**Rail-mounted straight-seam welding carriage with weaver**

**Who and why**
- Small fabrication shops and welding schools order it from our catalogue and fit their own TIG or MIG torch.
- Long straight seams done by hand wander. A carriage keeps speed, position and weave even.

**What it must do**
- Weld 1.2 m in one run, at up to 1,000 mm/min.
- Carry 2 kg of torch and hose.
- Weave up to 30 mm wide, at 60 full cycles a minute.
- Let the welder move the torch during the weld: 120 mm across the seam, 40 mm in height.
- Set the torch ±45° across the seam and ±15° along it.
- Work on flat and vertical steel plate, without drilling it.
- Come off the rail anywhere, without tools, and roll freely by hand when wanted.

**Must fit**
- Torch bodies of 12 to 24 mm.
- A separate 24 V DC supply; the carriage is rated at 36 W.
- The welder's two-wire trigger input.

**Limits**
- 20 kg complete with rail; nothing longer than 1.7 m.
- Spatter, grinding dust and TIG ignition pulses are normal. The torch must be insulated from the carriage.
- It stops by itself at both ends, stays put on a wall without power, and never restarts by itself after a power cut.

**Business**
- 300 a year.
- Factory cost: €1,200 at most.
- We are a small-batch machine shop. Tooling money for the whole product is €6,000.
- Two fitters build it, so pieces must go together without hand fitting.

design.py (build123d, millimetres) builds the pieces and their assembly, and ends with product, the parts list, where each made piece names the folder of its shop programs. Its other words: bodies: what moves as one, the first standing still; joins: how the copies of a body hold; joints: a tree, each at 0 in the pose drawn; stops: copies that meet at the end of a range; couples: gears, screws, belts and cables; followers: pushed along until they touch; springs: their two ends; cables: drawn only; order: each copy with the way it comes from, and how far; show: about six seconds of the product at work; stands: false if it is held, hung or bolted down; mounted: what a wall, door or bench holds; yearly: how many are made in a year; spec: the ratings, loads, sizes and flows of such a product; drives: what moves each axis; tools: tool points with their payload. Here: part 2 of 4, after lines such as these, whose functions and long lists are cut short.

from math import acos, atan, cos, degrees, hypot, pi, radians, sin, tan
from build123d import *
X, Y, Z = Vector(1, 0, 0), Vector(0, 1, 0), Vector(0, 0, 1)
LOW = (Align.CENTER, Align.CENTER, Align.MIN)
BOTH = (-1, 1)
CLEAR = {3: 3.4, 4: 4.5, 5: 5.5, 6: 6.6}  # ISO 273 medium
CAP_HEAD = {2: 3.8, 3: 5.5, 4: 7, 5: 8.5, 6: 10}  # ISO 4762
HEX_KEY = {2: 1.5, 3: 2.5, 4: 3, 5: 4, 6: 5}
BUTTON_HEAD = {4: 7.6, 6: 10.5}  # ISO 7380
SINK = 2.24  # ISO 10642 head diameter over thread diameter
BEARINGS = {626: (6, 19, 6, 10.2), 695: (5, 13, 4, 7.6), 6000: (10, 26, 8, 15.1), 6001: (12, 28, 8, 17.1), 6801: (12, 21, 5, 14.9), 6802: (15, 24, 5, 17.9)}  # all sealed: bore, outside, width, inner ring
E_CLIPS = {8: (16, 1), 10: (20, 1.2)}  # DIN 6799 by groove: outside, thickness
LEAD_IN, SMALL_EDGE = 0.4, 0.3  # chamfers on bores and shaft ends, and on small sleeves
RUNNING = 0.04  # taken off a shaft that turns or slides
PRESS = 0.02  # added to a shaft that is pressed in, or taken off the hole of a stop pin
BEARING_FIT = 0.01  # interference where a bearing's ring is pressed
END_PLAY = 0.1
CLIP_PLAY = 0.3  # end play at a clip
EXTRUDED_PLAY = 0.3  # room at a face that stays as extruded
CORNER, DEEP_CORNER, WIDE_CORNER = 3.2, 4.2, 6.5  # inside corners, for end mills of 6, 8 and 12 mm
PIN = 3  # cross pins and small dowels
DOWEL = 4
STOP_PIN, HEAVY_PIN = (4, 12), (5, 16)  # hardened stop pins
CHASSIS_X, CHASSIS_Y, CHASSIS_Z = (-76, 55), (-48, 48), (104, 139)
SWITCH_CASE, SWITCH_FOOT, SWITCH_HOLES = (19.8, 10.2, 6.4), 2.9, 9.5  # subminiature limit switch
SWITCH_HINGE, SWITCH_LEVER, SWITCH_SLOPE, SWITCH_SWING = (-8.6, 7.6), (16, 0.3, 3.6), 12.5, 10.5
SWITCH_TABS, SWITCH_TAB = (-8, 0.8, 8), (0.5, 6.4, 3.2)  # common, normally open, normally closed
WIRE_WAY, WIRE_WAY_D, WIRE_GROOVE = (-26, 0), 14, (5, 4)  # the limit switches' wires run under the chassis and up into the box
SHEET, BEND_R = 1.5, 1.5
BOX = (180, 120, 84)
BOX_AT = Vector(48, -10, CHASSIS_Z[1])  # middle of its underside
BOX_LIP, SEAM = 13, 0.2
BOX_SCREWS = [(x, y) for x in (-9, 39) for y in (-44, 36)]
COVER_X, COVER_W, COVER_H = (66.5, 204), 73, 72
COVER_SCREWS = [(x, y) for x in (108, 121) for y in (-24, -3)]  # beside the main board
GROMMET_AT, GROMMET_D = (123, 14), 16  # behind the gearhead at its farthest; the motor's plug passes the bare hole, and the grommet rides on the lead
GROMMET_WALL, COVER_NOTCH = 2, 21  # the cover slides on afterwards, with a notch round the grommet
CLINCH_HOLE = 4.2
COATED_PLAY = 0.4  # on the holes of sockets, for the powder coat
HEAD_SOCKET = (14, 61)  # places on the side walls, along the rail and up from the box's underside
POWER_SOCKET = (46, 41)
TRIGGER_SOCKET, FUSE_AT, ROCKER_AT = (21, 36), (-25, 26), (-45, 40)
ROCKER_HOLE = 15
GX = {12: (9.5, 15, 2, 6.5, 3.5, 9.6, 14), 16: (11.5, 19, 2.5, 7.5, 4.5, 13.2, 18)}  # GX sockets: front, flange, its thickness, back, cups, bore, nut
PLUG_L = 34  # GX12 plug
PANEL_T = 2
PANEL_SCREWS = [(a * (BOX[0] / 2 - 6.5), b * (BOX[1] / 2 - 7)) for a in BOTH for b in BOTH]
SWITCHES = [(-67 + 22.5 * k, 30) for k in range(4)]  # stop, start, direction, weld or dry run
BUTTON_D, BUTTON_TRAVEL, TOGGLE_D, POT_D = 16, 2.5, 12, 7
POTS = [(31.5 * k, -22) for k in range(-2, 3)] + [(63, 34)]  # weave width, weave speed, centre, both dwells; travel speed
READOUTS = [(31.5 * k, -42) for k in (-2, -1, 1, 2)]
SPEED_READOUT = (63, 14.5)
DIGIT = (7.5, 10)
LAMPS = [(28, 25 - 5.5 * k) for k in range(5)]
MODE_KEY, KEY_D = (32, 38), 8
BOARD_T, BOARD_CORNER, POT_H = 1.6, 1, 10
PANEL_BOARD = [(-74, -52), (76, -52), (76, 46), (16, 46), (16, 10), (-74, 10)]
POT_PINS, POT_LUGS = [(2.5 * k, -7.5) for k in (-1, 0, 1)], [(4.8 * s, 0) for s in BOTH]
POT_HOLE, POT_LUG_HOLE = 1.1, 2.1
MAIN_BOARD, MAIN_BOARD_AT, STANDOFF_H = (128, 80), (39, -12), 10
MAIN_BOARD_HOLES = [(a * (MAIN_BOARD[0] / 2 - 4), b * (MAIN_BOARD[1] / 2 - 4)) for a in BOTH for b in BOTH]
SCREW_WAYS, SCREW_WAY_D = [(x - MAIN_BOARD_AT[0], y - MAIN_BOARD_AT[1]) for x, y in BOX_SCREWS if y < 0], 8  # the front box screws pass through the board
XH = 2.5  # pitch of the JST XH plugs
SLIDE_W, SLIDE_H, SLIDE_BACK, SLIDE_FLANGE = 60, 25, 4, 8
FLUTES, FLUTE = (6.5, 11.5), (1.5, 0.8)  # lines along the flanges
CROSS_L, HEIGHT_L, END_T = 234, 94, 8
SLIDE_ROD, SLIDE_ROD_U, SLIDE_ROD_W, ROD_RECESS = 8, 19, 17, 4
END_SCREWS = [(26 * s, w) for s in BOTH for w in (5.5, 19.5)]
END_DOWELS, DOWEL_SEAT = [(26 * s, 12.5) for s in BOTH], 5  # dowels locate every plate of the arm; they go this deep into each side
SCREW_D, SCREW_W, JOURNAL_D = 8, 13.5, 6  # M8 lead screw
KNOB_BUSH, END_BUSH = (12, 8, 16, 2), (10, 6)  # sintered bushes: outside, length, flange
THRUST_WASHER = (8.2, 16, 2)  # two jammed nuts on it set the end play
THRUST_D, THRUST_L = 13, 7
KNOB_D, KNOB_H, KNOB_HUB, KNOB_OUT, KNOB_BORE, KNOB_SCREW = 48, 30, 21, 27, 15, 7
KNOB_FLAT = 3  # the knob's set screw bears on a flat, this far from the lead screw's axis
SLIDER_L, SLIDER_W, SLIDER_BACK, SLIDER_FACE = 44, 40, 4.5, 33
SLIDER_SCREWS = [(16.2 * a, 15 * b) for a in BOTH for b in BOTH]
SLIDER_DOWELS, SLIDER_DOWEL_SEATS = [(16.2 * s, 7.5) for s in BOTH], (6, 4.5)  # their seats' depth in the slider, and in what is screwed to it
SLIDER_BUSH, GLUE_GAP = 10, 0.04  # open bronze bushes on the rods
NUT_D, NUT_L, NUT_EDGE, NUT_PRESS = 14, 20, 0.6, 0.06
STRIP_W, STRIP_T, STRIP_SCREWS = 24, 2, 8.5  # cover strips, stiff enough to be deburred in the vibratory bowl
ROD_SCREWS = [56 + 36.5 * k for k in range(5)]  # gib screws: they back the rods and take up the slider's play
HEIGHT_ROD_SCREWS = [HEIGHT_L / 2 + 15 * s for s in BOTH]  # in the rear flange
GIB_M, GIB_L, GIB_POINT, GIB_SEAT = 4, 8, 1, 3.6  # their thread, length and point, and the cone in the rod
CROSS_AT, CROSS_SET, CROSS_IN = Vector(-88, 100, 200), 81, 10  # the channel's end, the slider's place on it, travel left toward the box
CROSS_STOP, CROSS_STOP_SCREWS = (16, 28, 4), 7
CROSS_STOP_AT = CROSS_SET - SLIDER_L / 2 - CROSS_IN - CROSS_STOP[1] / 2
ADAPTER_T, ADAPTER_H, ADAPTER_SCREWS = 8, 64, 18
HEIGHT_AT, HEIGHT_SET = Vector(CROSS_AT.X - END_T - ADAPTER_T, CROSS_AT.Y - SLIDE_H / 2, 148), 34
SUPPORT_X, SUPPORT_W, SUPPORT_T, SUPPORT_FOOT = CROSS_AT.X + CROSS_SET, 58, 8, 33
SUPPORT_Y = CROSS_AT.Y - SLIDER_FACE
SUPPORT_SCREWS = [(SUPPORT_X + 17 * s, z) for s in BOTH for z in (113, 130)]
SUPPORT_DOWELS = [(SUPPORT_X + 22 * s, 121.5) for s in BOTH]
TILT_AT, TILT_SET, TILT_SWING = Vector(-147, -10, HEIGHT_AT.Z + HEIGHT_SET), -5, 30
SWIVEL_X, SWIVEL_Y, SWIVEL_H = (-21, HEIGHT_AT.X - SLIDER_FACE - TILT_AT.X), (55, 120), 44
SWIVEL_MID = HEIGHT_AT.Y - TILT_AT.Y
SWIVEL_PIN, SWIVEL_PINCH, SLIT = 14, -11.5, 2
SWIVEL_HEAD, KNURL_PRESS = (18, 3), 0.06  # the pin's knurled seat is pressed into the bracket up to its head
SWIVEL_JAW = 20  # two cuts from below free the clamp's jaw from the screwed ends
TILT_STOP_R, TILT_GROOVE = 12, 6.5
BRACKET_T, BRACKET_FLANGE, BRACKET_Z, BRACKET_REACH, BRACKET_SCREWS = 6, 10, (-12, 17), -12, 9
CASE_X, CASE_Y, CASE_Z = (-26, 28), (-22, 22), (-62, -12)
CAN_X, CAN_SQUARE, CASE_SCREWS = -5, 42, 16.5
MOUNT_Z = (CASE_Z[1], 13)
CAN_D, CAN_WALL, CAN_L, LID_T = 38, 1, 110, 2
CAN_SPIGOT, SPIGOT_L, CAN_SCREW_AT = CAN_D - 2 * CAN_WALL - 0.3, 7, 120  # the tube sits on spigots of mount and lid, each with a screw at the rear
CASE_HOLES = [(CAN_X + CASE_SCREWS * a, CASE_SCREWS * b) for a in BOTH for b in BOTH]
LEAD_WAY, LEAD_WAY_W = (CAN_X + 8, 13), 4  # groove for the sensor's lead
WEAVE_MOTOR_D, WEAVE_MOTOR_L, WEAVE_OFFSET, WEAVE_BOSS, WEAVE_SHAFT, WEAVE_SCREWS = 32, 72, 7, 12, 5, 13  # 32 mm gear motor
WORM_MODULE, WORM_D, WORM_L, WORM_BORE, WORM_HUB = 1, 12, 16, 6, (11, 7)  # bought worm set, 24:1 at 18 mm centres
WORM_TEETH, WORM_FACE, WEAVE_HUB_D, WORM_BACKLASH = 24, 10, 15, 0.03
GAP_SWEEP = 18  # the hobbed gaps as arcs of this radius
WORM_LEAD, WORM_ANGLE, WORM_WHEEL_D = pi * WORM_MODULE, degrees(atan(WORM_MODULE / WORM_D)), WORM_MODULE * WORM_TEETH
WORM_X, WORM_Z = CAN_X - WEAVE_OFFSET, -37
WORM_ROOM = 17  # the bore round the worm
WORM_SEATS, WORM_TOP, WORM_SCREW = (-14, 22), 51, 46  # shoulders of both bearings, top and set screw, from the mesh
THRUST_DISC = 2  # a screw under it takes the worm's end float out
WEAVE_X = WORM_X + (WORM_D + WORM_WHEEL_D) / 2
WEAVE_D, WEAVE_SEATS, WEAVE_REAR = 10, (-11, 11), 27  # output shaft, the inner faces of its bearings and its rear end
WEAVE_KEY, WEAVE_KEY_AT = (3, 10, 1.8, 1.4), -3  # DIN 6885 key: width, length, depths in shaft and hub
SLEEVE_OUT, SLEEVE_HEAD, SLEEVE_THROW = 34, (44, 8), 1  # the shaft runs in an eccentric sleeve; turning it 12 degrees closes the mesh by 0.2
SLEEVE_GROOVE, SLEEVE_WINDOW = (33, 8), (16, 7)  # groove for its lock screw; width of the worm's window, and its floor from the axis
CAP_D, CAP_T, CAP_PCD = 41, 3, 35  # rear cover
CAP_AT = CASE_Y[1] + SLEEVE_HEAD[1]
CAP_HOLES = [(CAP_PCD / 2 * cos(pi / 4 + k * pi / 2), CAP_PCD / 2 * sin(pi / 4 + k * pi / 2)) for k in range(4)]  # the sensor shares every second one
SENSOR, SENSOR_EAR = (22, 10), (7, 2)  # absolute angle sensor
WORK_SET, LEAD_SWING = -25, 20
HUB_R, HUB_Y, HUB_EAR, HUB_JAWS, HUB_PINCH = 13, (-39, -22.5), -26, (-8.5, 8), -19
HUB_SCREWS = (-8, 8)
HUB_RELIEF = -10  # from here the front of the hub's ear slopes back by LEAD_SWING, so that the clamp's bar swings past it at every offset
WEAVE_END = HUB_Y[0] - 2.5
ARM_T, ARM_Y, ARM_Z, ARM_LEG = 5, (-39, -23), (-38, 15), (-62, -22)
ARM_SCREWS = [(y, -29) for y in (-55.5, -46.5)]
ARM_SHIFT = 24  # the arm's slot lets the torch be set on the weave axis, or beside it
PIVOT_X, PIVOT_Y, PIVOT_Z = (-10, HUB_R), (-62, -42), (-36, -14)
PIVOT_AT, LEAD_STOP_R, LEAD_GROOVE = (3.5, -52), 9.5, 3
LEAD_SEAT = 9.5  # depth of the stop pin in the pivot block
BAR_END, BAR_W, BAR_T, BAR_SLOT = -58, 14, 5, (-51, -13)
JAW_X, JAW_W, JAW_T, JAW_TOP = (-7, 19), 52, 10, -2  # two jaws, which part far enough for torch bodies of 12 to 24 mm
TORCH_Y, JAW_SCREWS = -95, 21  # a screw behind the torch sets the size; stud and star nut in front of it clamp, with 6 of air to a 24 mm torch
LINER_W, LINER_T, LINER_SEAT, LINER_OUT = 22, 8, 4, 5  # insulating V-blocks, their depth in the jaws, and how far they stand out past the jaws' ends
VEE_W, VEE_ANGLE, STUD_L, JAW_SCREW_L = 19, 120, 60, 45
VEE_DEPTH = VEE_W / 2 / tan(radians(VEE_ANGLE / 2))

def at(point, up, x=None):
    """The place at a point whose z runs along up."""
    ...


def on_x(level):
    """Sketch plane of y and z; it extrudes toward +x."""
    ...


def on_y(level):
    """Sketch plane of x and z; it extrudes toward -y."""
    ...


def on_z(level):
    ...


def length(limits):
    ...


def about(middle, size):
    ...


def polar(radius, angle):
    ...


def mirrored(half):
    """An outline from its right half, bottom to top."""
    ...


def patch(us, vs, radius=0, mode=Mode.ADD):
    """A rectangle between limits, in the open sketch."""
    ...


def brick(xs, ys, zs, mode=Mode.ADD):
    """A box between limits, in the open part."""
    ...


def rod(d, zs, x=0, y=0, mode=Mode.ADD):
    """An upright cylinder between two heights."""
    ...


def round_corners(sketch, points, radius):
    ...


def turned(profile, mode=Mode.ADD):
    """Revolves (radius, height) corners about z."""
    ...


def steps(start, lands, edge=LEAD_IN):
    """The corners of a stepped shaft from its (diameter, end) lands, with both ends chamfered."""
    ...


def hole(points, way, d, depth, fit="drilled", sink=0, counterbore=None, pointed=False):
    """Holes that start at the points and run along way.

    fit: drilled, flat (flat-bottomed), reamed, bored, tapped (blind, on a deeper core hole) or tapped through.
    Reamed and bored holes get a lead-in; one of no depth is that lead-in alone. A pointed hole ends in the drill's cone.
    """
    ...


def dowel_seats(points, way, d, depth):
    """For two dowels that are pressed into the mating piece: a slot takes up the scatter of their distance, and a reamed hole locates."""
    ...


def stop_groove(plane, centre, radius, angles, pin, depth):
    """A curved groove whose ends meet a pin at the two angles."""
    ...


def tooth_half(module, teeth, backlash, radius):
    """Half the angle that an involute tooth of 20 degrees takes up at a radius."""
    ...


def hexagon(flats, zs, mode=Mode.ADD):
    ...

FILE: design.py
# ================================================================ control box
def in_box(points):
    return [(x - BOX_AT.X, y - BOX_AT.Y) for x, y in points]


STANDOFFS = [(MAIN_BOARD_AT[0] + x, MAIN_BOARD_AT[1] + y) for x, y in MAIN_BOARD_HOLES]
BOX_FLOOR_HOLES = [(CLEAR[4], in_box(BOX_SCREWS)), (CLEAR[3], in_box(COVER_SCREWS)), (CLINCH_HOLE, in_box(STANDOFFS)), (GROMMET_D, in_box([GROMMET_AT])),
                   (WIRE_WAY_D + 2, in_box([WIRE_WAY]))]  # the last is wider than the chassis's hole, so that no wire meets its edge
BOX_WALL_HOLES = [(-1, 12 + COATED_PLAY, HEAD_SOCKET), (1, 16 + COATED_PLAY, POWER_SOCKET), (1, 16 + COATED_PLAY, TRIGGER_SOCKET),
                  (1, 12 + COATED_PLAY, FUSE_AT), (1, ROCKER_HOLE, ROCKER_AT)]  # side, diameter, place
FOLD = BEND_R + SHEET  # outside radius of a bend


def make_box():
    long, wide, high = BOX
    with BuildPart() as box:
        with BuildSketch(Plane.XZ):  # floor, both side walls and their lips
            patch(about(0, long), (0, high), FOLD)
            patch(about(0, long - 2 * SHEET), (SHEET, high - SHEET), BEND_R, Mode.SUBTRACT)
            patch(about(0, long - 2 * BOX_LIP), (high / 2, high), mode=Mode.SUBTRACT)
        extrude(amount=wide / 2 - FOLD, both=True)
        with BuildSketch(Plane.YZ):  # front and rear walls
            patch(about(0, wide), (0, 2 * high), FOLD)
            patch(about(0, wide - 2 * SHEET), (SHEET, 2 * high), BEND_R, Mode.SUBTRACT)
            patch(about(0, wide), (high, 2 * high), mode=Mode.SUBTRACT)
        extrude(amount=long / 2 - FOLD, both=True)
        for s in BOTH:  # the walls close the corners
            brick(about(0, long), (s * wide / 2, s * (wide / 2 - SHEET)), (FOLD + SHEET, high))
            brick((s * long / 2, s * (long / 2 - SHEET)), about(0, wide - 2 * SHEET - 2 * SEAM), (FOLD + SHEET, high - FOLD - SHEET))
        for d, points in BOX_FLOOR_HOLES:
            hole([(*p, 0) for p in points], Z, d, SHEET)
        for side, d, place in BOX_WALL_HOLES:
            hole([(side * long / 2, *place)], -side * X, d, SHEET)
        hole([(*p, high) for p in PANEL_SCREWS], -Z, CLINCH_HOLE, SHEET)
    return box.part


def make_motor_cover():
    """Its top lies on z = 0, under the box."""
    start, end = COVER_X
    with BuildPart() as cover:
        with BuildSketch(on_x(start)):  # top, front and rear
            patch(about(0, COVER_W), (-2 * COVER_H, 0), FOLD)
            patch(about(0, COVER_W - 2 * SHEET), (-2 * COVER_H, -SHEET), BEND_R, Mode.SUBTRACT)
            patch(about(0, COVER_W), (-2 * COVER_H, -COVER_H), mode=Mode.SUBTRACT)
        extrude(amount=end - FOLD - start)
        with BuildSketch(Plane.XZ) as side:  # end wall
            patch((start, end), (-COVER_H, 0))
            patch((start, end - SHEET), (-COVER_H, -SHEET), mode=Mode.SUBTRACT)
            round_corners(side, [(end, 0)], FOLD)
            round_corners(side, [(end - SHEET, -SHEET)], BEND_R)
        extrude(amount=COVER_W / 2 - FOLD, both=True)
        brick((end - SHEET, end), about(0, COVER_W - 2 * SHEET - 2 * SEAM), (-COVER_H, -FOLD - SHEET))
        for s in BOTH:
            brick(COVER_X, (s * COVER_W / 2, s * (COVER_W / 2 - SHEET)), (-COVER_H, -FOLD - SHEET))
        brick((start, GROMMET_AT[0]), about(GROMMET_AT[1], COVER_NOTCH), (-SHEET, 0), Mode.SUBTRACT)
        hole([(*GROMMET_AT, 0)], -Z, COVER_NOTCH, SHEET)
        hole([(*p, 0) for p in COVER_SCREWS], -Z, CLINCH_HOLE, SHEET)
    return cover.part


def make_cover_floor():
    with BuildPart() as floor:
        brick((COVER_X[0], COVER_X[1] - SHEET), about(0, COVER_W - 2 * SHEET), (0, SHEET))
    return floor.part


def make_panel():
    with BuildPart() as panel:
        with BuildSketch():
            RectangleRounded(*BOX[:2], 1.5)
            for d, points in ((CLEAR[3], PANEL_SCREWS), (BUTTON_D + 0.2, SWITCHES[:2]), (TOGGLE_D + 0.2, SWITCHES[2:]), (POT_D + 0.3, POTS), (3.3, LAMPS), (KEY_D + 0.6, [MODE_KEY])):
                with Locations(*points):
                    Circle(d / 2, mode=Mode.SUBTRACT)
            for digits, points in ((2, READOUTS), (3, [SPEED_READOUT])):
                with Locations(*points):
                    RectangleRounded(digits * DIGIT[0] + 0.6, DIGIT[1] + 0.6, 0.5, mode=Mode.SUBTRACT)
        extrude(amount=PANEL_T)
    return panel.part


def make_main_board():
    with BuildPart() as board:
        with BuildSketch():
            RectangleRounded(*MAIN_BOARD, BOARD_CORNER)
            with Locations(*MAIN_BOARD_HOLES):
                Circle(1.6, mode=Mode.SUBTRACT)
            with Locations(*SCREW_WAYS):
                Circle(SCREW_WAY_D / 2, mode=Mode.SUBTRACT)
        extrude(amount=BOARD_T)
    return board.part


def make_panel_board():
    with BuildPart() as board:
        with BuildSketch() as face:
            Polygon(*PANEL_BOARD, align=None)
            fillet(face.vertices(), BOARD_CORNER)
            with Locations(*POTS):
                with Locations(*POT_PINS):
                    Circle(POT_HOLE / 2, mode=Mode.SUBTRACT)
                with Locations(*POT_LUGS):
                    Circle(POT_LUG_HOLE / 2, mode=Mode.SUBTRACT)
        extrude(amount=BOARD_T)
    return board.part


# ================================================================ bought electrical parts
def make_panel_nut(thread, flats, high):
    with BuildPart() as nut:
        hexagon(flats, (0, high))
        rod(thread, (0, high), mode=Mode.SUBTRACT)
    return nut.part


def make_socket_shell(size):
    """GX panel socket; its flange bears on the wall's back at z = 0, and its keyway is at +y."""
    front, flange, thick, back, _, bore, _ = GX[size]
    with BuildPart() as shell:
        turned(steps(-back, [(size, -thick), (flange, 0), (size, front)]))
        rod(bore, (-back, front), mode=Mode.SUBTRACT)
        brick(about(0, 2.2), about(bore / 2, 1.2), (0, front), Mode.SUBTRACT)
    return shell.part


def make_socket_insert(size, pins):
    front, _, _, back, cups, bore, _ = GX[size]
    with BuildPart() as insert:
        rod(bore + PRESS, (-back, 1))
        with PolarLocations(0.28 * bore, pins):
            rod(0.1 * bore, (-back - cups, front - 2))
    return insert.part


def make_plug_body():
    """GX12 cable plug with its key and cable clamp; its front lies on z = 0."""
    with BuildPart() as body:
        turned([(0, 0), (4.65, 0), (4.65, 8.7), (5.35, 8.7), (5.35, 10), (4.65, 10), (4.65, 12.2), (6.5, 12.2), (6.5, PLUG_L - 11), (4.5, PLUG_L - 8), (4.5, PLUG_L), (0, PLUG_L)])
        brick(about(0, 1.8), (4, 4.9), (0, 8.5))
        brick(about(0, 13), about(0, 5), (PLUG_L - 6, PLUG_L - 1))
        hole([(0, 0, PLUG_L)], -Z, 6, 12)
        with PolarLocations(0.28 * GX[12][5], 6):
            rod(1.1, (0, 8), mode=Mode.SUBTRACT)
    return body.part


def make_plug_ring():
    with BuildPart() as ring:
        with BuildSketch(on_z(3.5)):
            Circle(7.5)
            with PolarLocations(7.5, 15):
                Circle(0.5, mode=Mode.SUBTRACT)
        extrude(amount=8.6)
        rod(12, (0, 10), mode=Mode.SUBTRACT)
        rod(9.5, (0, 13), mode=Mode.SUBTRACT)
    return ring.part


def make_dust_cap():
    """Rubber cap of the supply socket, hanging off it on its strap; the strap's eye lies on z = 0."""
    with BuildPart() as cap:
        rod(25, (0, 1))
        rod(16, (0, 1), mode=Mode.SUBTRACT)
        brick(about(0, 5), (11, 12.2), (0, 47))
        with Locations(at((0, 12.2, 30), -Y)):
            Cylinder(11, 7, align=LOW)
        with Locations(at((0, 10.2, 30), -Y)):
            Cylinder(7.9, 5, align=LOW, mode=Mode.SUBTRACT)
    return cap.part


def make_fuse_holder():
    with BuildPart() as holder:
        turned(steps(-26, [(10.5, -11), (12, 0), (15, 3)]))
        rod(7, (-18, 3), mode=Mode.SUBTRACT)
        brick(about(0, 4), about(0, 0.6), (-32, -26))
        brick(about(0, 4), (5, 5.6), (-24, -14))
    return holder.part


def make_fuse_cap():
    with BuildPart() as cap:
        turned(steps(-18, [(5.2, -4), (7, 3), (13, 9)]))
    return cap.part


def make_rocker_body():
    r = ROCKER_HOLE / 2 - 0.15
    with BuildPart() as body:
        turned(steps(-12, [(2 * r, 0), (18, 1.8)], 0.8))
        with BuildSketch(Plane.XZ):
            Polygon(*mirrored([(r - 0.2, -11), (r + 0.7, -SHEET - 0.3), (r + 0.7, -SHEET)]), align=None)  # sprung wings
        extrude(amount=2, both=True)
        rod(12.4, (-4, 2), mode=Mode.SUBTRACT)
        for s in BOTH:
            brick(about(0, 4.8), about(3.5 * s, 0.8), (-19, -12))
    return body.part


def make_rocker():
    with BuildPart() as rocker:
        rod(12.2, (-4, 5))
        with BuildSketch(Plane.YZ):
            Polygon((-7, 2), (0, 2.2), (7, 4.6), (7, 6), (-7, 6), align=None)
        extrude(amount=7, both=True, mode=Mode.SUBTRACT)
    return rocker.part


def make_button_body():
    with BuildPart() as body:
        turned(steps(-26, [(BUTTON_D - 2, -15), (BUTTON_D, 0), (18, 4)], 0.8))
        rod(12.2, (0.5 - BUTTON_TRAVEL, 4), mode=Mode.SUBTRACT)
        for s in BOTH:
            brick(about(4 * s, 0.5), about(0, 2.8), (-33, -26))
    return body.part


def make_button():
    with BuildPart() as button:
        rod(12.1, (0.5, 9))
        fillet(button.edges().group_by(Axis.Z)[-1], 3.5)
    return button.part


def make_toggle_body():
    """Its case bears on the panel's back at z = 0."""
    with BuildPart() as body:
        brick(about(0, 17.5), about(0, 29), (-20, 0))
        rod(TOGGLE_D, (0, 10))
        rod(8.1, (3, 10), mode=Mode.SUBTRACT)
        for y in (-9.5, 0, 9.5):
            brick(about(0, 6.3), about(y, 0.8), (-28, -20))
    return body.part


def make_toggle_lever():
    with BuildPart() as lever:
        with Locations((0, 0, 7)):
            Sphere(4)
        rod(4, (7, 24))
    return lever.part


def make_toggle_boot():
    with BuildPart() as boot:
        turned([(6.05, 6), (7.5, 6), (7.5, 9), (6.5, 13), (4, 16), (3.5, 20), (4, 25), (2.5, 27), (0, 27.5), (0, 24.5), (2.1, 24.5), (2.1, 14), (4.5, 11.5), (6.05, 10.1)])
    return boot.part


def make_pot_body():
    with BuildPart() as body:
        brick(about(0, 10.4), (-5.6, 5), (0, POT_H))
        brick(about(0, 8.5), (-7.8, -5), (4.2, 5.8))
        for x, y in POT_PINS:
            brick(about(x, 0.9), about(y, 0.5), (-3.5, 5))
        for x, y in POT_LUGS:
            brick(about(x, 0.8), about(y, 1.8), (-3.5, 0))
        rod(POT_D, (POT_H, POT_H + 5))
        rod(6.1, (POT_H - 2, POT_H + 5), mode=Mode.SUBTRACT)
    return body.part


def make_pot_shaft():
    with BuildPart() as shaft:
        rod(6, (POT_H - 2, POT_H + 15))
        brick(about(0, 6), (1.5, 3), (POT_H + 8, POT_H + 15), Mode.SUBTRACT)
    return shaft.part


def make_pot_knob():
    """Pushed on the 6 mm D shaft; the board's top lies on z = 0."""
    with BuildPart() as knob:
        with BuildSketch(on_z(POT_H + 5.5)):
            Circle(5.5)
            with PolarLocations(5.6, 12):
                Circle(0.5, mode=Mode.SUBTRACT)
        extrude(amount=14)
        rod(6, (POT_H, POT_H + 15), mode=Mode.SUBTRACT)
        brick(about(0, 6), (1.5, 3), (POT_H + 8.5, POT_H + 15))
    return knob.part


def make_pot_knob_cap():
    with BuildPart() as cap:
        turned(steps(POT_H + 19.5, [(9, POT_H + 21)]))
        brick(about(0, 0.8), (1, 5), (POT_H + 20.6, POT_H + 21), Mode.SUBTRACT)  # pointer
    return cap.part


def make_readout(digits):
    with BuildPart() as readout:
        brick(about(0, digits * DIGIT[0]), about(0, DIGIT[1]), (POT_H + PANEL_T - 6, POT_H + PANEL_T))
        for s in BOTH:
            brick(about(0, 15), about(3.8 * s, 2.4), (0, POT_H + PANEL_T - 6))  # socket strips
    return readout.part


def make_lamp():
    with BuildPart() as lamp:
        rod(3, (0, POT_H + PANEL_T + 1.5))
        fillet(lamp.edges().group_by(Axis.Z)[-1], 1.2)
        rod(4, (0, POT_H - 0.5))
    return lamp.part


def make_key_body():
    with BuildPart() as body:
        Box(6, 6, 4, align=LOW)
        rod(3.6, (2, 4), mode=Mode.SUBTRACT)
    return body.part


def make_key_cap():
    with BuildPart() as cap:
        turned(steps(2.3, [(3.5, 8), (KEY_D, POT_H + PANEL_T + 1)]))
    return cap.part


def make_header(ways):
    """JST XH board socket; the slot in its wall keys the plug."""
    with BuildPart() as header:
        Box(XH * ways + 2.4, 5.8, 7, align=LOW)
        brick(about(0, XH * ways + 0.8), about(0, 4.2), (2, 7), Mode.SUBTRACT)
        brick(about(0, 1.6), (2, 3), (2, 7), Mode.SUBTRACT)
    return header.part


def make_header_plug(ways):
    with BuildPart() as plug:
        brick(about(0, XH * ways + 0.8 + PRESS), about(0, 4.2 + PRESS), (2, 10))
        brick(about(0, 1.4), (2, 2.8), (3, 10))
    return plug.part


def make_grommet():
    flange = GROMMET_D + 2 * GROMMET_WALL
    with BuildPart() as grommet:
        turned(steps(-SHEET - GROMMET_WALL, [(flange, -SHEET), (GROMMET_D, 0), (flange, GROMMET_WALL)], 0.8))
        rod(GROMMET_D - 2 * GROMMET_WALL, (-SHEET - GROMMET_WALL, GROMMET_WALL), mode=Mode.SUBTRACT)
    return grommet.part


def make_limit_switch():
    """It lies on z = 0 about its mounting holes, with its lever toward +y."""
    long, high, thick = SWITCH_CASE
    with BuildPart() as case:
        brick(about(0, long), (-SWITCH_FOOT, high - SWITCH_FOOT), (0, thick))
        chamfer(case.edges().filter_by(Axis.Z), 0.4)
        rod(1.3, about(thick / 2, SWITCH_LEVER[2] + 0.2), *SWITCH_HINGE, mode=Mode.SUBTRACT)
        for s in BOTH:
            rod(2.35, (0, thick), s * SWITCH_HOLES / 2, mode=Mode.SUBTRACT)
        for x in SWITCH_TABS:
            brick(about(x, SWITCH_TAB[0]), (-SWITCH_FOOT - SWITCH_TAB[1], -SWITCH_FOOT), about(thick / 2, SWITCH_TAB[2]))
    return case.part


def make_limit_lever():
    long, thick, wide = SWITCH_LEVER
    with BuildPart() as lever:
        with Locations(Location((*SWITCH_HINGE, SWITCH_CASE[2] / 2), SWITCH_SLOPE)):
            Cylinder(0.6, wide)
            Box(long, thick, wide, align=(Align.MIN, Align.CENTER, Align.CENTER))
    return lever.part


# ================================================================ slides
def channel_section():
    """Outline of the extrusion: a channel with room for a rod in each flange."""
    outside, inside = SLIDE_W / 2, SLIDE_W / 2 - SLIDE_FLANGE
    half = [(outside, 0)]
    for w in FLUTES:
        low, high = about(w, FLUTE[0])
        half += [(outside, low), (outside - FLUTE[1], low), (outside - FLUTE[1], high), (outside, high)]
    half += [(outside, SLIDE_H), (inside, SLIDE_H)]
    seat = SLIDE_ROD / 2 + EXTRUDED_PLAY
    reach = degrees(acos((inside - SLIDE_ROD_U) / seat))
    for k in range(3, -4, -1):
        u, w = polar(seat, reach * k / 3)
        half.append((SLIDE_ROD_U + u, SLIDE_ROD_W + w))
    return mirrored(half + [(inside, SLIDE_BACK)])


def channel(long):
    with BuildSketch() as section:
        Polygon(*channel_section(), align=None)
    extrude(section.sketch, amount=long)
    hole([(*p, 0) for p in END_SCREWS], Z, 4, 15, "tapped")
    hole([(*p, long) for p in END_SCREWS], -Z, 4, 15, "tapped")
    hole([(*p, 0) for p in END_DOWELS], Z, PIN, DOWEL_SEAT, "reamed", pointed=True)
    hole([(*p, long) for p in END_DOWELS], -Z, PIN, DOWEL_SEAT, "reamed", pointed=True)


def make_cross_channel():
    with BuildPart() as body:
        channel(CROSS_L)
        for s in BOTH:
            hole([(s * SLIDE_W / 2, SLIDE_ROD_W, z) for z in ROD_SCREWS], -s * X, GIB_M, SLIDE_FLANGE, "tapped through")
        hole([(0, 0, CROSS_STOP_AT + s * CROSS_STOP_SCREWS) for s in BOTH], Y, CLEAR[4], SLIDE_BACK, sink=4 * SINK)
    return body.part


def make_cross_stop():
    """Lies in the cross channel, and stops the height slide short of the handle."""
    with BuildPart() as stop:
        with BuildSketch():
            RectangleRounded(*CROSS_STOP[:2], 1)
        extrude(amount=CROSS_STOP[2])
        hole([(0, s * CROSS_STOP_SCREWS, CROSS_STOP[2]) for s in BOTH], -Z, 4, CROSS_STOP[2], "tapped through")
    return stop.part


ADAPTER_HOLES = [(END_SCREWS[-1][0] * a, ADAPTER_SCREWS * b) for a in BOTH for b in BOTH]  # across and along the height slide
ADAPTER_DOWELS = [(u, 0) for u, _ in END_DOWELS]


def make_height_channel():
    with BuildPart() as body:
        channel(HEIGHT_L)
        hole([(u, 0, CROSS_AT.Z - HEIGHT_AT.Z + s) for u, s in ADAPTER_HOLES], Y, 4, 10, "tapped")
        hole([(u, 0, CROSS_AT.Z - HEIGHT_AT.Z + s) for u, s in ADAPTER_DOWELS], Y, PIN, DOWEL_SEAT, "reamed", pointed=True)
        hole([(SLIDE_W / 2, SLIDE_ROD_W, z) for z in HEIGHT_ROD_SCREWS], -X, GIB_M, SLIDE_FLANGE, "tapped through")
    return body.part


def make_slide_rod(long, screws):
    with BuildPart() as shaft:
        turned(steps(END_PLAY - ROD_RECESS, [(SLIDE_ROD - RUNNING, long + ROD_RECESS - END_PLAY)]))
        hole([(SLIDE_ROD / 2, 0, z) for z in screws], -X, 2, 2.5, sink=GIB_SEAT, pointed=True)
    return shaft.part


def make_end_plate(bush, flange=0):
    dowels = END_DOWELS if flange else END_DOWELS[::-1]  # a slide's two plates face each other, and are located on the same side
    with BuildPart() as plate:
        brick(about(0, SLIDE_W), (0, SLIDE_H), (0, END_T))
        hole([(*p, 0) for p in END_SCREWS], Z, CLEAR[4], END_T)
        dowel_seats([(*p, 0) for p in dowels], Z, PIN, END_T)
        hole([(s * SLIDE_ROD_U, SLIDE_ROD_W, 0) for s in BOTH], Z, SLIDE_ROD, ROD_RECESS, "bored")
        if flange:
            hole([(0, SCREW_W, 0)], Z, KNOB_BUSH[2] + 0.5, flange, "flat")  # the bush's flange lies flush
        hole([(0, SCREW_W, flange)], Z, bush, END_T - flange, "reamed")
        hole([(0, SCREW_W, END_T)], -Z, bush, 0, "reamed")
        hole([(s * STRIP_SCREWS, SLIDE_H, END_T / 2) for s in BOTH], -Y, 3, 7, "tapped")
    return plate.part


def make_slider():
    ends = about(0, SLIDER_L)
    with BuildPart() as slider:
        with BuildSketch(on_z(ends[0])):
            patch(about(0, SLIDER_W), (SLIDER_BACK, SLIDER_FACE))
        extrude(amount=SLIDER_L)
        brick(about(0, STRIP_W + 1), (SLIDE_H - 1, SLIDER_FACE), ends, Mode.SUBTRACT)  # the cover strip passes here
        hole([(s * SLIDE_ROD_U, SLIDE_ROD_W, ends[1]) for s in BOTH], -Z, SLIDER_BUSH, SLIDER_L, "reamed")
        hole([(0, SCREW_W, ends[1])], -Z, NUT_D, SLIDER_L, "reamed")
        hole([(u, SLIDER_FACE, s) for u, s in SLIDER_SCREWS], -Y, 4, 9, "tapped")
        hole([(u, SLIDER_FACE, s) for u, s in SLIDER_DOWELS], -Y, PIN, SLIDER_DOWEL_SEATS[0], "reamed")
    return slider.part


def make_slider_bush():
    """Open toward +x, flush with the slider's side."""
    with BuildPart() as bush:
        turned(steps(-SLIDER_L / 2, [(SLIDER_BUSH - GLUE_GAP, SLIDER_L / 2)], SMALL_EDGE))
        brick((SLIDER_W / 2 - SLIDE_ROD_U, SLIDER_BUSH), about(0, SLIDER_BUSH), about(0, SLIDER_L), Mode.SUBTRACT)
        hole([(0, 0, SLIDER_L / 2)], -Z, SLIDE_ROD, SLIDER_L, "reamed")
    return bush.part


def make_slide_nut():
    with BuildPart() as nut:
        turned(steps(-NUT_L / 2, [(NUT_D + NUT_PRESS, NUT_L / 2)], NUT_EDGE))
        hole([(0, 0, NUT_L / 2)], -Z, SCREW_D, NUT_L, "tapped through")
    return nut.part


def thrust_faces(long):
    """Where the collar begins, which bears on the bush's flange, and where the nuts begin, which bear on the thrust washer."""
    return long - THRUST_L - END_PLAY / 2, long + END_T + THRUST_WASHER[2] + END_PLAY / 2


def screw_lands(long):
    """End journal, thread, journal in the knob plate, thread for nuts and knob."""
    return [(JOURNAL_D - RUNNING, 0.5), (SCREW_D, thrust_faces(long)[0] - 1), (SCREW_D - RUNNING, long + END_T), (SCREW_D, long + KNOB_OUT + KNOB_BORE)]


def make_lead_screw(long):
    knob = long + KNOB_OUT
    with BuildPart() as screw:
        turned(steps(-END_BUSH[1], screw_lands(long)))
        hole([(SCREW_D / 2, 0, thrust_faces(long)[0] + THRUST_L / 2)], -X, PIN, SCREW_D)
        brick((KNOB_FLAT, SCREW_D), about(0, SCREW_D), (knob + KNOB_SCREW - 3, knob + KNOB_BORE), Mode.SUBTRACT)  # long enough for a knob that is turned back to it
    return screw.part


def make_thrust_collar():
    with BuildPart() as collar:
        turned(steps(0, [(THRUST_D, THRUST_L)]))
        hole([(0, 0, THRUST_L)], -Z, SCREW_D, THRUST_L, "reamed")
        hole([(THRUST_D / 2, 0, THRUST_L / 2)], -X, PIN, THRUST_D)
    return collar.part


def strip_holes(long):
    return [(s * STRIP_SCREWS, z) for s in BOTH for z in (-END_T / 2, long + END_T / 2)]


def make_cover_strip(long):
    with BuildPart() as strip:
        with BuildSketch():
            patch(about(0, STRIP_W), (-END_T, long + END_T), 1)
            with Locations(*strip_holes(long)):
                Circle(CLEAR[3] / 2, mode=Mode.SUBTRACT)
        extrude(amount=STRIP_T)
    return strip.part


def star(d, zs):
    """The seven lobes of a star grip."""
    with BuildSketch(on_z(zs[0])) as lobes:
        Circle(d / 2)
        with PolarLocations(0.55 * d, 7):
            Circle(0.15 * d, mode=Mode.SUBTRACT)
        fillet(lobes.vertices(), 0.06 * d)
    extrude(lobes.sketch, amount=length(zs))
    top = 0.07 * d
    turned([(0, zs[0]), (d / 2 - top / 2, zs[0]), (d / 2 + 0.1, zs[0] + top / 2), (d / 2 + 0.1, zs[1] - top), (d / 2 - 2 * top, zs[1]), (0, zs[1])], Mode.INTERSECT)


def make_slide_knob():
    with BuildPart() as knob:
        star(KNOB_D, (KNOB_H - 14, KNOB_H))
        turned(steps(0, [(KNOB_HUB, KNOB_H - 10)], 0.8))
        hole([(0, 0, KNOB_H)], -Z, 16, 2.5, sink=20)
        hole([(0, 0, 0)], Z, SCREW_D, KNOB_BORE)
        hole([(KNOB_HUB / 2, 0, KNOB_SCREW)], -X, 4, KNOB_HUB / 2, "tapped through")
    return knob.part


def make_arm_support():
    xs, low = about(SUPPORT_X, SUPPORT_W), CHASSIS_Z[0]
    with BuildPart() as support:
        brick(xs, (CHASSIS_Y[1], SUPPORT_Y), (low, low + SUPPORT_FOOT))
        brick(xs, (SUPPORT_Y - SUPPORT_T, SUPPORT_Y), (low, CROSS_AT.Z + SLIDE_W / 2))
        hole([(x, CHASSIS_Y[1], z) for x, z in SUPPORT_SCREWS], Y, CLEAR[6], SUPPORT_Y - CHASSIS_Y[1])
        hole([(SUPPORT_X + s, SUPPORT_Y - SUPPORT_T, CROSS_AT.Z + u) for u, s in SLIDER_SCREWS], Y, CLEAR[4], SUPPORT_T)
        dowel_seats([(SUPPORT_X + s, SUPPORT_Y, CROSS_AT.Z + u) for u, s in SLIDER_DOWELS], -Y, PIN, SLIDER_DOWEL_SEATS[1])
        dowel_seats([(x, CHASSIS_Y[1], z) for x, z in SUPPORT_DOWELS], Y, DOWEL, 7)
    return support.part


ADAPTER_SEAT = 3.7  # metal under the heads of the screws that reach through into the cross channel


def make_adapter_plate():
    """Joins the cross slide's end to the height slide's back; x is up."""
    with BuildPart() as plate:
        with BuildSketch():
            patch(about(0, ADAPTER_H), about(SLIDE_H / 2, SLIDE_W), 1)
        extrude(amount=ADAPTER_T)
        hole([(*p, 0) for p in END_SCREWS], Z, CLEAR[4], ADAPTER_T, counterbore=(7.5, ADAPTER_T - ADAPTER_SEAT))
        hole([(s, SLIDE_H / 2 + u, 0) for u, s in ADAPTER_HOLES], Z, CLEAR[4], ADAPTER_T)
        dowel_seats([(*p, 0) for p in END_DOWELS], Z, PIN, ADAPTER_T)
        dowel_seats([(s, SLIDE_H / 2 + u, 0) for u, s in ADAPTER_DOWELS], Z, PIN, ADAPTER_T)
    return plate.part


# ================================================================ swivel and weaver
SWIVEL_SEAT = 6  # metal under the heads of the four screws, clear of the jaws

def make_swivel_block():
    (left, right), (low, top) = SWIVEL_X, about(0, SWIVEL_H)
    with BuildPart() as block:
        brick(SWIVEL_X, SWIVEL_Y, (low, top))
        brick((left, 0), SWIVEL_Y, about(0, SLIT), Mode.SUBTRACT)
        for y in about(SWIVEL_MID, SWIVEL_JAW):
            brick(SWIVEL_X, about(y, SLIT), (low, SLIT / 2), Mode.SUBTRACT)
        stop_groove(on_y(SWIVEL_Y[0]), (0, 0), TILT_STOP_R, about(90, 2 * TILT_SWING), HEAVY_PIN[0], TILT_GROOVE)
        hole([(0, SWIVEL_Y[0], 0)], Y, SWIVEL_PIN, length(SWIVEL_Y), "reamed")
        hole([(left, SWIVEL_MID + u, s) for u, s in SLIDER_SCREWS], X, CLEAR[4], right - left, counterbore=(7.5, right - left - SWIVEL_SEAT))
        dowel_seats([(right, SWIVEL_MID + u, s) for u, s in SLIDER_DOWELS], -X, PIN, SLIDER_DOWEL_SEATS[1])
        hole([(SWIVEL_PINCH, SWIVEL_MID, top)], -Z, CLEAR[6], top)
        hole([(SWIVEL_PINCH, SWIVEL_MID, low)], Z, 6, top, "tapped through")
    return block.part


def swivel_pin_lands():
    groove = SWIVEL_Y[1] + CLIP_PLAY
    return [(SWIVEL_HEAD[0], SWIVEL_Y[0] - BRACKET_FLANGE), (SWIVEL_PIN + KNURL_PRESS, SWIVEL_Y[0] - 0.5), (SWIVEL_PIN - RUNNING, groove),
            (10, groove + E_CLIPS[10][1] + 0.05), (SWIVEL_PIN - RUNNING, groove + 4)]


def make_swivel_pin():
    with BuildPart() as pin:
        turned(steps(SWIVEL_Y[0] - BRACKET_FLANGE - SWIVEL_HEAD[1], swivel_pin_lands()))
    return pin.part


BRACKET_X = (CAN_X + CAN_SQUARE / 2, CAN_X + CAN_SQUARE / 2 + BRACKET_T)


def make_head_bracket():
    rear = SWIVEL_Y[0]
    with BuildPart() as bracket:
        with BuildSketch(on_z(BRACKET_Z[0])) as plan:
            patch(BRACKET_X, (-CAN_SQUARE / 2, rear))
            patch((BRACKET_REACH, BRACKET_X[1]), (rear - BRACKET_FLANGE, rear))
            round_corners(plan, [(BRACKET_X[0], rear - BRACKET_FLANGE)], WIDE_CORNER)
        extrude(amount=length(BRACKET_Z))
        hole([(BRACKET_X[1], s * BRACKET_SCREWS, 0) for s in BOTH], -X, CLEAR[5], BRACKET_T, sink=5 * SINK)
        hole([(0, rear, 0)], -Y, SWIVEL_PIN, BRACKET_FLANGE, "reamed")
        hole([(0, rear, TILT_STOP_R)], -Y, HEAVY_PIN[0] - PRESS, BRACKET_FLANGE, "reamed")
    return bracket.part


DISC_TOP = WORM_SEATS[0] - BEARINGS[695][2]


def make_gear_case():
    (low, top), rear = CASE_Z, CASE_Y[1]
    upper, lower = BEARINGS[6801], BEARINGS[695]
    foot = lower[2] + THRUST_DISC + 0.3
    with BuildPart() as case:
        with BuildSketch(on_y(rear)) as face:
            patch(CASE_X, CASE_Z)
            chamfer(face.vertices().group_by(Axis.Y)[0], 4)
        extrude(amount=length(CASE_Y))
        hole([(WEAVE_X, rear, WORM_Z - SLEEVE_THROW)], -Y, SLEEVE_OUT, length(CASE_Y), "bored")
        hole([(WORM_X, 0, top)], -Z, WORM_ROOM, top - WORM_Z - WORM_SEATS[0], "flat")
        hole([(WORM_X, 0, top)], -Z, upper[1], top - WORM_Z - WORM_SEATS[1] + 0.5, "bored")
        hole([(WORM_X, 0, WORM_Z + WORM_SEATS[0])], -Z, lower[1], foot, "bored")
        hole([(*p, top) for p in CASE_HOLES], -Z, 3, 6, "tapped")
        hole([(WORM_X, 0, low)], Z, 4, WORM_Z + WORM_SEATS[0] - foot - low, "tapped through")
        hole([(WEAVE_X, 0, low)], Z, 5, WORM_Z - SLEEVE_THROW - SLEEVE_OUT / 2 - low + 0.5, "tapped through")
    return case.part


def sleeve_lands():
    near, far = about(0, SLEEVE_GROOVE[1])
    return [(SLEEVE_OUT - RUNNING, near), (SLEEVE_GROOVE[0], far), (SLEEVE_OUT - RUNNING, CASE_Y[1]), (SLEEVE_HEAD[0], CAP_AT)]


def make_weave_sleeve():
    """It comes out at the rear with shaft, wheel and both bearings."""
    front, rear = BEARINGS[6000], BEARINGS[6001]
    seat = WEAVE_SEATS[0] - front[2]
    with BuildPart() as sleeve:
        turned(steps(CASE_Y[0], sleeve_lands()))
        brick((-SLEEVE_OUT, -SLEEVE_WINDOW[1]), about(0, SLEEVE_OUT), about(0, SLEEVE_WINDOW[0]), Mode.SUBTRACT)
        hole([(0, -SLEEVE_THROW, CAP_AT)], -Z, 20, CAP_AT - CASE_Y[0])
        hole([(0, -SLEEVE_THROW, CAP_AT)], -Z, rear[1], CAP_AT - WEAVE_SEATS[0], "bored")
        hole([(0, -SLEEVE_THROW, WEAVE_SEATS[0])], -Z, front[1], WEAVE_SEATS[0] - seat, "bored")
        hole([(x, y - SLEEVE_THROW, CAP_AT) for x, y in CAP_HOLES], -Z, 3, 6, "tapped")
    return sleeve.part


def make_case_cap():
    spigot = CAP_AT - WEAVE_SEATS[1] - BEARINGS[6001][2]
    with BuildPart() as cap:
        turned(steps(-spigot, [(BEARINGS[6001][1] - RUNNING, 0), (CAP_D, CAP_T)]))
        hole([(0, 0, -spigot)], Z, 22, 1.5, "flat")  # clear of the inner ring
        hole([(0, 0, CAP_T)], -Z, 14, spigot + CAP_T - 1.5)
        hole([(*p, CAP_T) for p in CAP_HOLES], -Z, CLEAR[3], CAP_T)
    return cap.part


SENSOR_SOCKET, MOTOR_SOCKET = at((0, 1 - SENSOR[0] / 2, 6.5), -Y, X), Pos(0, -8, WEAVE_MOTOR_L)


def make_angle_sensor():
    socket = make_header(3)
    with BuildPart() as sensor:
        with BuildSketch() as flange:
            SlotCenterToCenter(CAP_PCD, SENSOR_EAR[0], rotation=45)
            with Locations(*CAP_HOLES[::2]):
                Circle(CLEAR[3] / 2, mode=Mode.SUBTRACT)
        extrude(flange.sketch, amount=SENSOR_EAR[1])
        turned(steps(0, [SENSOR]))
        with Locations(SENSOR_SOCKET):
            add(socket)
    return sensor.part


def make_sensor_magnet():
    """A magnet in the head of a brass screw."""
    with BuildPart() as magnet:
        turned(shank(4, 8) + [(2, 0), (0, 0)])
        hexagon(8, (0, 4.5))
    return magnet.part


WEAVE_MOTOR_GRIP = 8  # metal under the heads of the motor's screws
CAN_SCREW_WAY = Vector(polar(1, CAN_SCREW_AT))


def make_motor_mount():
    low, top = MOUNT_Z
    face, upper = top + SPIGOT_L, BEARINGS[6801]
    with BuildPart() as mount:
        with BuildSketch(on_z(low)):
            patch(about(CAN_X, CAN_SQUARE), about(0, CAN_SQUARE), 1)
        extrude(amount=top - low)
        rod(CAN_SPIGOT, (top, face), CAN_X)
        brick(about(LEAD_WAY[0], LEAD_WAY_W), (LEAD_WAY[1], CAN_SQUARE), (low, face), Mode.SUBTRACT)
        hole([(WORM_X, 0, low)], Z, WORM_ROOM, face - low - 4, "flat")
        hole([(WORM_X, 0, face - 4)], Z, WEAVE_BOSS, 4, "reamed")
        hole([(WORM_X, 0, low)], Z, upper[1], WORM_Z + WORM_SEATS[1] + upper[2] - low, "bored")  # the bearing centres mount on case
        hole([(*p, low) for p in CASE_HOLES], Z, CLEAR[3], top - low)
        hole([(CAN_X, s * WEAVE_SCREWS, low) for s in BOTH], Z, CLEAR[3], face - low, counterbore=(6, face - low - WEAVE_MOTOR_GRIP))
        hole([(BRACKET_X[0], s * BRACKET_SCREWS, 0) for s in BOTH], -X, 5, 11.5, "tapped")
        hole([(WORM_X, -CAN_SQUARE / 2, WORM_Z + WORM_SCREW)], Y, CLEAR[3], CAN_SQUARE / 2 - 7)  # way to the worm shaft's set screw
        hole([(CAN_X + WEAVE_OFFSET, -CAN_SQUARE / 2, WORM_Z + WORM_SCREW)], Y, 3, 6, "tapped")  # takes a clip for the torch's hose
        hole([Vector(CAN_X, 0, top + SPIGOT_L / 2) + CAN_SCREW_WAY * CAN_SPIGOT / 2], -CAN_SCREW_WAY, 3, 5.5, "tapped")
    return mount.part


def worm_lands():
    lower, upper = BEARINGS[695], BEARINGS[6801]
    return [(lower[0], WORM_SEATS[0]), (WORM_BORE + BEARING_FIT, WORM_L / 2 + WORM_HUB[1]), (upper[3] - 0.9, WORM_SEATS[1]),
            (upper[0] + BEARING_FIT, WORM_SEATS[1] + upper[2] + 1), (upper[0] - 0.2, WORM_TOP)]


def make_worm_shaft():
    with BuildPart() as shaft:
        turned(steps(DISC_TOP, worm_lands()))
        hole([(0, 0, WORM_TOP)], -Z, WEAVE_SHAFT, 11, "reamed")
        hole([(0, -6, WORM_SCREW)], Y, 3, 4.2, "tapped through")
    return shaft.part


def make_thrust_disc():
    with BuildPart() as disc:
        turned(steps(-THRUST_DISC, [(BEARINGS[695][1] - END_PLAY, 0)], SMALL_EDGE))
        hole([(0, 0, 0)], -Z, 10, 0.5, "flat")  # it bears on the outer ring only
    return disc.part


WORM_HUB_SCREW = (WORM_L + WORM_HUB[1]) / 2


def make_worm():
    root, tip, deep = WORM_D / 2 - 1.25 * WORM_MODULE, WORM_D / 2 + WORM_MODULE, 2.5 * WORM_MODULE
    gap = WORM_LEAD / 2 + WORM_BACKLASH - deep * tan(radians(20))  # width at the thread's root
    with BuildPart() as turn:
        with BuildLine():
            path = Helix(WORM_LEAD, WORM_LEAD, root)
        with BuildSketch(Plane.XZ):
            mouth = gap / 2 + deep * tan(radians(20))
            Polygon((root, -gap / 2), (root + deep, -mouth), (root + deep, mouth), (root, gap / 2), align=None)
        sweep(path=path, is_frenet=True)
    end, neck = WORM_L / 2, root - 0.1
    with BuildPart() as worm:
        turned([(0, -end), (neck, -end), (tip, tip - neck - end), (tip, end - tip + neck), (neck, end), (0, end)])
        for k in range(-3, 3):
            with Locations((0, 0, k * WORM_LEAD)):
                add(turn.part, mode=Mode.SUBTRACT)
        rod(WORM_HUB[0], (end, end + WORM_HUB[1]))
        rod(WORM_BORE, (-end, end + WORM_HUB[1]), mode=Mode.SUBTRACT)
        hole([(0, -WORM_HUB[0] / 2, WORM_HUB_SCREW)], Y, 3, WORM_HUB[0] / 2)
    return worm.part


def make_worm_wheel():
    """Throated: rim and tooth gaps wrap round the worm, so that the flanks touch along lines."""
    pitch_r, centres = WORM_WHEEL_D / 2, (WORM_D + WORM_WHEEL_D) / 2
    root_r, base_r, out_r = pitch_r - 1.25 * WORM_MODULE, pitch_r * cos(radians(20)), pitch_r + 1.5 * WORM_MODULE

    def flank(radius, side):
        return polar(radius, side * (180 / WORM_TEETH - tooth_half(WORM_MODULE, WORM_TEETH, WORM_BACKLASH, radius)))

    with BuildPart() as gap:
        with BuildSketch():
            with BuildLine():
                for side in BOTH:
                    Line(flank(root_r, side), flank(base_r, side))
                    ThreePointArc(*[flank(r, side) for r in (base_r, pitch_r + 0.2, out_r + 0.05)])
                for r in (root_r, out_r + 0.05):
                    Line(flank(r, -1), flank(r, 1))
            make_face()
        revolve(axis=Axis((pitch_r + GAP_SWEEP, 0, 0), Y))
    with BuildPart() as wheel:
        with BuildSketch(Plane.XZ):
            patch((0, out_r), about(0, WORM_FACE))
            patch((0, WEAVE_HUB_D / 2), (WEAVE_SEATS[0], 0))
            with Locations((centres, 0)):
                Circle(WORM_D / 2 - WORM_MODULE, mode=Mode.SUBTRACT)
        revolve(axis=Axis.Z)
        with PolarLocations(0, WORM_TEETH, 180 / WORM_TEETH):
            add(Rot(-WORM_ANGLE, 0, 0) * gap.part, mode=Mode.SUBTRACT)
        rod(WEAVE_D, (WEAVE_SEATS[0], WORM_FACE / 2), mode=Mode.SUBTRACT)
        brick((0, WEAVE_D / 2 + WEAVE_KEY[3]), about(0, WEAVE_KEY[0]), (WEAVE_SEATS[0], WORM_FACE / 2), Mode.SUBTRACT)
    return wheel.part


def weave_shaft_lands():
    groove, rear = HUB_Y[0] - END_PLAY, BEARINGS[6001]
    return [(WEAVE_D - RUNNING, groove - E_CLIPS[8][1] - 0.05), (8, groove), (WEAVE_D - RUNNING, CASE_Y[0] + 1), (WEAVE_D + BEARING_FIT, WORM_FACE / 2),
            (WEAVE_HUB_D, WEAVE_SEATS[1]), (rear[0] + BEARING_FIT, WEAVE_SEATS[1] + rear[2] + 1), (rear[0] - 0.2, WEAVE_REAR)]


KEY_SEAT = at((WEAVE_D / 2 - WEAVE_KEY[2], 0, WEAVE_KEY_AT), X, Z)


def make_key():
    wide, long, *_ = WEAVE_KEY
    with BuildPart() as key:
        with BuildSketch():
            SlotOverall(long, wide)
        extrude(amount=wide)
    return key.part


def make_weave_shaft():
    key = make_key()
    with BuildPart() as shaft:
        turned(steps(WEAVE_END, weave_shaft_lands()))
        with Locations(KEY_SEAT):
            add(key, mode=Mode.SUBTRACT)
        hole([(0, 0, WEAVE_REAR)], -Z, 4, 9, "tapped")
    return shaft.part


def make_weave_motor():
    """Gearbox, motor and the socket on its end; the gearbox's face lies on z = 0."""
    socket = make_header(2)
    with BuildPart() as motor:
        turned(steps(0, [(WEAVE_MOTOR_D, 25), (WEAVE_MOTOR_D - 3, WEAVE_MOTOR_L)]))
        rod(WEAVE_BOSS - RUNNING, (-3, 0), -WEAVE_OFFSET)
        with Locations(MOTOR_SOCKET):
            add(socket)
        hole([(-WEAVE_OFFSET, 0, -3)], Z, WEAVE_SHAFT + RUNNING, 11)
        hole([(0, s * WEAVE_SCREWS, 0) for s in BOTH], Z, 3, 5, "tapped")
    return motor.part


CAN_SCREWS = [CAN_SCREW_WAY * CAN_D / 2 + z * Z for z in (SPIGOT_L / 2, CAN_L - SPIGOT_L / 2)]


def make_can():
    with BuildPart() as can:
        rod(CAN_D, (0, CAN_L))
        rod(CAN_D - 2 * CAN_WALL, (0, CAN_L), mode=Mode.SUBTRACT)
        hole(CAN_SCREWS, -CAN_SCREW_WAY, CLEAR[3], CAN_WALL + 0.2)
    return can.part


def make_can_lid():
    """The socket is fitted to it on the bench."""
    hollow = 22
    with BuildPart() as lid:
        turned(steps(-SPIGOT_L, [(CAN_SPIGOT, 0), (CAN_D, LID_T)]))
        hole([(0, 0, -SPIGOT_L)], Z, hollow, SPIGOT_L, "flat")
        hole([(0, 0, LID_T)], -Z, 12.2, LID_T)  # GX12 socket
        hole([CAN_SCREW_WAY * CAN_SPIGOT / 2 - SPIGOT_L / 2 * Z], -CAN_SCREW_WAY, 3, (CAN_SPIGOT - hollow) / 2 + 0.2, "tapped through")
    return lid.part


# ================================================================ torch holder
def make_holder_hub():
    """With 2 N m on its clamp screw it slips at about 6 N m, so a knock on the torch spares the worm wheel."""
    mid = sum(HUB_Y) / 2
    with BuildPart() as hub:
        with BuildSketch(on_y(HUB_Y[1])) as face:
            Circle(HUB_R)
            patch((HUB_EAR, 0), HUB_JAWS)
            patch((0, HUB_R), about(0, 2 * HUB_R))
            round_corners(face, [(3 - HUB_R, z) for z in HUB_JAWS], CORNER)
            round_corners(face, [(HUB_EAR, z) for z in HUB_JAWS], 1.5)
        extrude(amount=length(HUB_Y))
        with BuildSketch():
            Polygon((HUB_RELIEF, HUB_Y[0]), (HUB_EAR, HUB_Y[0] + (HUB_RELIEF - HUB_EAR) * tan(radians(LEAD_SWING))), (HUB_EAR, HUB_Y[0]), align=None)
        extrude(amount=HUB_R, both=True, mode=Mode.SUBTRACT)
        brick((HUB_EAR, 0), HUB_Y, about(0, SLIT), Mode.SUBTRACT)
        hole([(0, HUB_Y[1], 0)], -Y, WEAVE_D, length(HUB_Y), "reamed")
        hole([(HUB_PINCH, mid, HUB_JAWS[1])], -Z, CLEAR[5], HUB_JAWS[1])
        hole([(HUB_PINCH, mid, HUB_JAWS[0])], Z, 5, -HUB_JAWS[0], "tapped through")
        hole([(HUB_R, mid, z) for z in HUB_SCREWS], -X, 5, 8.5, "tapped")
    return hub.part


def make_holder_arm():
    with BuildPart() as arm:
        with BuildSketch() as face:
            patch(ARM_Y, ARM_Z)
            patch((ARM_LEG[0], ARM_Y[1]), (ARM_Z[0], ARM_LEG[1]))
            fillet(face.vertices(), 3)
            with Locations((sum(HUB_Y) / 2, -ARM_SHIFT / 2)):
                SlotOverall(ARM_SHIFT + length(HUB_SCREWS) + 5 + 2 * END_PLAY, CLEAR[5], rotation=90, mode=Mode.SUBTRACT)
            with Locations(*ARM_SCREWS):
                Circle(CLEAR[4] / 2, mode=Mode.SUBTRACT)
        extrude(amount=ARM_T)
    return arm.part


def make_pivot_block():
    top = PIVOT_Z[1]
    with BuildPart() as block:
        with BuildSketch(on_z(PIVOT_Z[0])):
            patch(PIVOT_X, PIVOT_Y, 1)
        extrude(amount=length(PIVOT_Z))
        hole([(*PIVOT_AT, top)], -Z, 6, 11, "tapped")
        hole([(PIVOT_AT[0] - LEAD_STOP_R, PIVOT_AT[1], top)], -Z, STOP_PIN[0] - PRESS, LEAD_SEAT, "reamed")
        hole([(PIVOT_X[1], *p) for p in ARM_SCREWS], -X, 4, 8.5, "tapped")
    return block.part


JAW_MID = sum(JAW_X) / 2


def make_torch_clamp():
    """The slotted bar and the fixed jaw."""
    under, top = PIVOT_Z[1], PIVOT_Z[1] + BAR_T
    bar_y, jaw_y = about(PIVOT_AT[1], BAR_W), about(TORCH_Y, JAW_W)
    with BuildPart() as clamp:
        with BuildSketch(on_z(under)) as plan:
            patch((BAR_END, JAW_X[1]), bar_y)
            patch(JAW_X, (jaw_y[0], bar_y[0]))
            round_corners(plan, [(JAW_X[0], bar_y[0])], CORNER)
            round_corners(plan, [(BAR_END, y) for y in bar_y] + [(JAW_X[1], bar_y[1])], BAR_W / 2 - 1)
            with Locations((sum(BAR_SLOT) / 2, PIVOT_AT[1])):
                SlotCenterToCenter(length(BAR_SLOT), CLEAR[5], mode=Mode.SUBTRACT)
        extrude(amount=BAR_T)
        brick(JAW_X, jaw_y, (top, JAW_TOP))
        brick(JAW_X, about(TORCH_Y, LINER_W + END_PLAY), (under, under + LINER_SEAT), Mode.SUBTRACT)
        stop_groove(Plane((0, 0, under), x_dir=X, z_dir=-Z), (PIVOT_AT[0], -PIVOT_AT[1]), LEAD_STOP_R, about(180, 2 * LEAD_SWING), STOP_PIN[0], LEAD_GROOVE)
        hole([(*PIVOT_AT, under)], Z, 6.2, BAR_T)
        hole([(JAW_MID, TORCH_Y - JAW_SCREWS, under)], Z, CLEAR[6], JAW_TOP - under)
        hole([(JAW_MID, TORCH_Y + JAW_SCREWS, under)], Z, CLEAR[5], JAW_TOP - under)
    return clamp.part


def make_clamp_jaw():
    with BuildPart() as jaw:
        with BuildSketch():
            RectangleRounded(length(JAW_X), JAW_W, 1)
        extrude(amount=-JAW_T)
        brick(about(0, length(JAW_X)), about(0, LINER_W + END_PLAY), (-LINER_SEAT, 0), Mode.SUBTRACT)
        hole([(0, -JAW_SCREWS, 0)], -Z, 6, JAW_T, "tapped through")
        hole([(0, JAW_SCREWS, 0)], -Z, 5, JAW_T, "tapped through")
    return jaw.part


def make_liner():
    """Insulates the torch from the carriage; its face lies on z = 0."""
    with BuildPart() as liner:
        with BuildSketch(Plane.YZ):
            patch(about(0, LINER_W), (-LINER_T, 0))
            Polygon((-VEE_W / 2, 0), (0, -VEE_DEPTH), (VEE_W / 2, 0), align=None, mode=Mode.SUBTRACT)
        extrude(amount=length(JAW_X) / 2 + LINER_OUT, both=True)
    return liner.part


def make_star_nut():
    with BuildPart() as knob:
        star(38, (10, 21))
        turned(steps(0, [(13, 12)]))
        rod(6, (0, 21), mode=Mode.SUBTRACT)
    return knob.part


# ================================================================ standard parts
def shank(m, long):
    return [(0, -long), (0.38 * m, -long), (m / 2, 0.12 * m - long)]


def make_cap_screw(m, long):
    with BuildPart() as screw:
        turned(shank(m, long) + [(m / 2, 0), (CAP_HEAD[m] / 2, 0), (CAP_HEAD[m] / 2, 0.9 * m), (CAP_HEAD[m] / 2 - 0.09 * m, m), (0, m)])
        hexagon(HEX_KEY[m], (0.45 * m, m), Mode.SUBTRACT)
    return screw.part


def make_sunk_screw(m, long):
    with BuildPart() as screw:
        turned(shank(m, long) + [(m / 2, -(SINK - 1) * m / 2), (SINK * m / 2, 0), (0, 0)])
        hexagon(0.65 * m, (-0.44 * m, 0), Mode.SUBTRACT)
    return screw.part


def make_pan_screw(long):
    with BuildPart() as screw:
        turned(shank(3, long) + [(1.5, 0), (2.8, 0), (2.8, 1.1), (2.4, 1.9), (1.6, 2.4), (0, 2.4)])
        with PolarLocations(0, 2, angular_range=180):
            brick(about(0, 3), about(0, 0.7), (1, 2.4), Mode.SUBTRACT)
    return screw.part


def make_button_screw(m, long):
    rim = BUTTON_HEAD[m] / 2
    with BuildPart() as screw:
        turned(shank(m, long) + [(m / 2, 0), (rim, 0), (rim, 0.08 * m), (0.78 * rim, 0.36 * m), (0.4 * rim, 0.55 * m), (0, 0.55 * m)])
        hexagon(0.6 * m, (0.22 * m, 0.55 * m), Mode.SUBTRACT)
    return screw.part


def make_set_screw(m, long):
    with BuildPart() as screw:
        turned(shank(m, long) + [(m / 2, 0), (0, 0)])
        hexagon(m / 2, (-1.5, 0), Mode.SUBTRACT)
    return screw.part
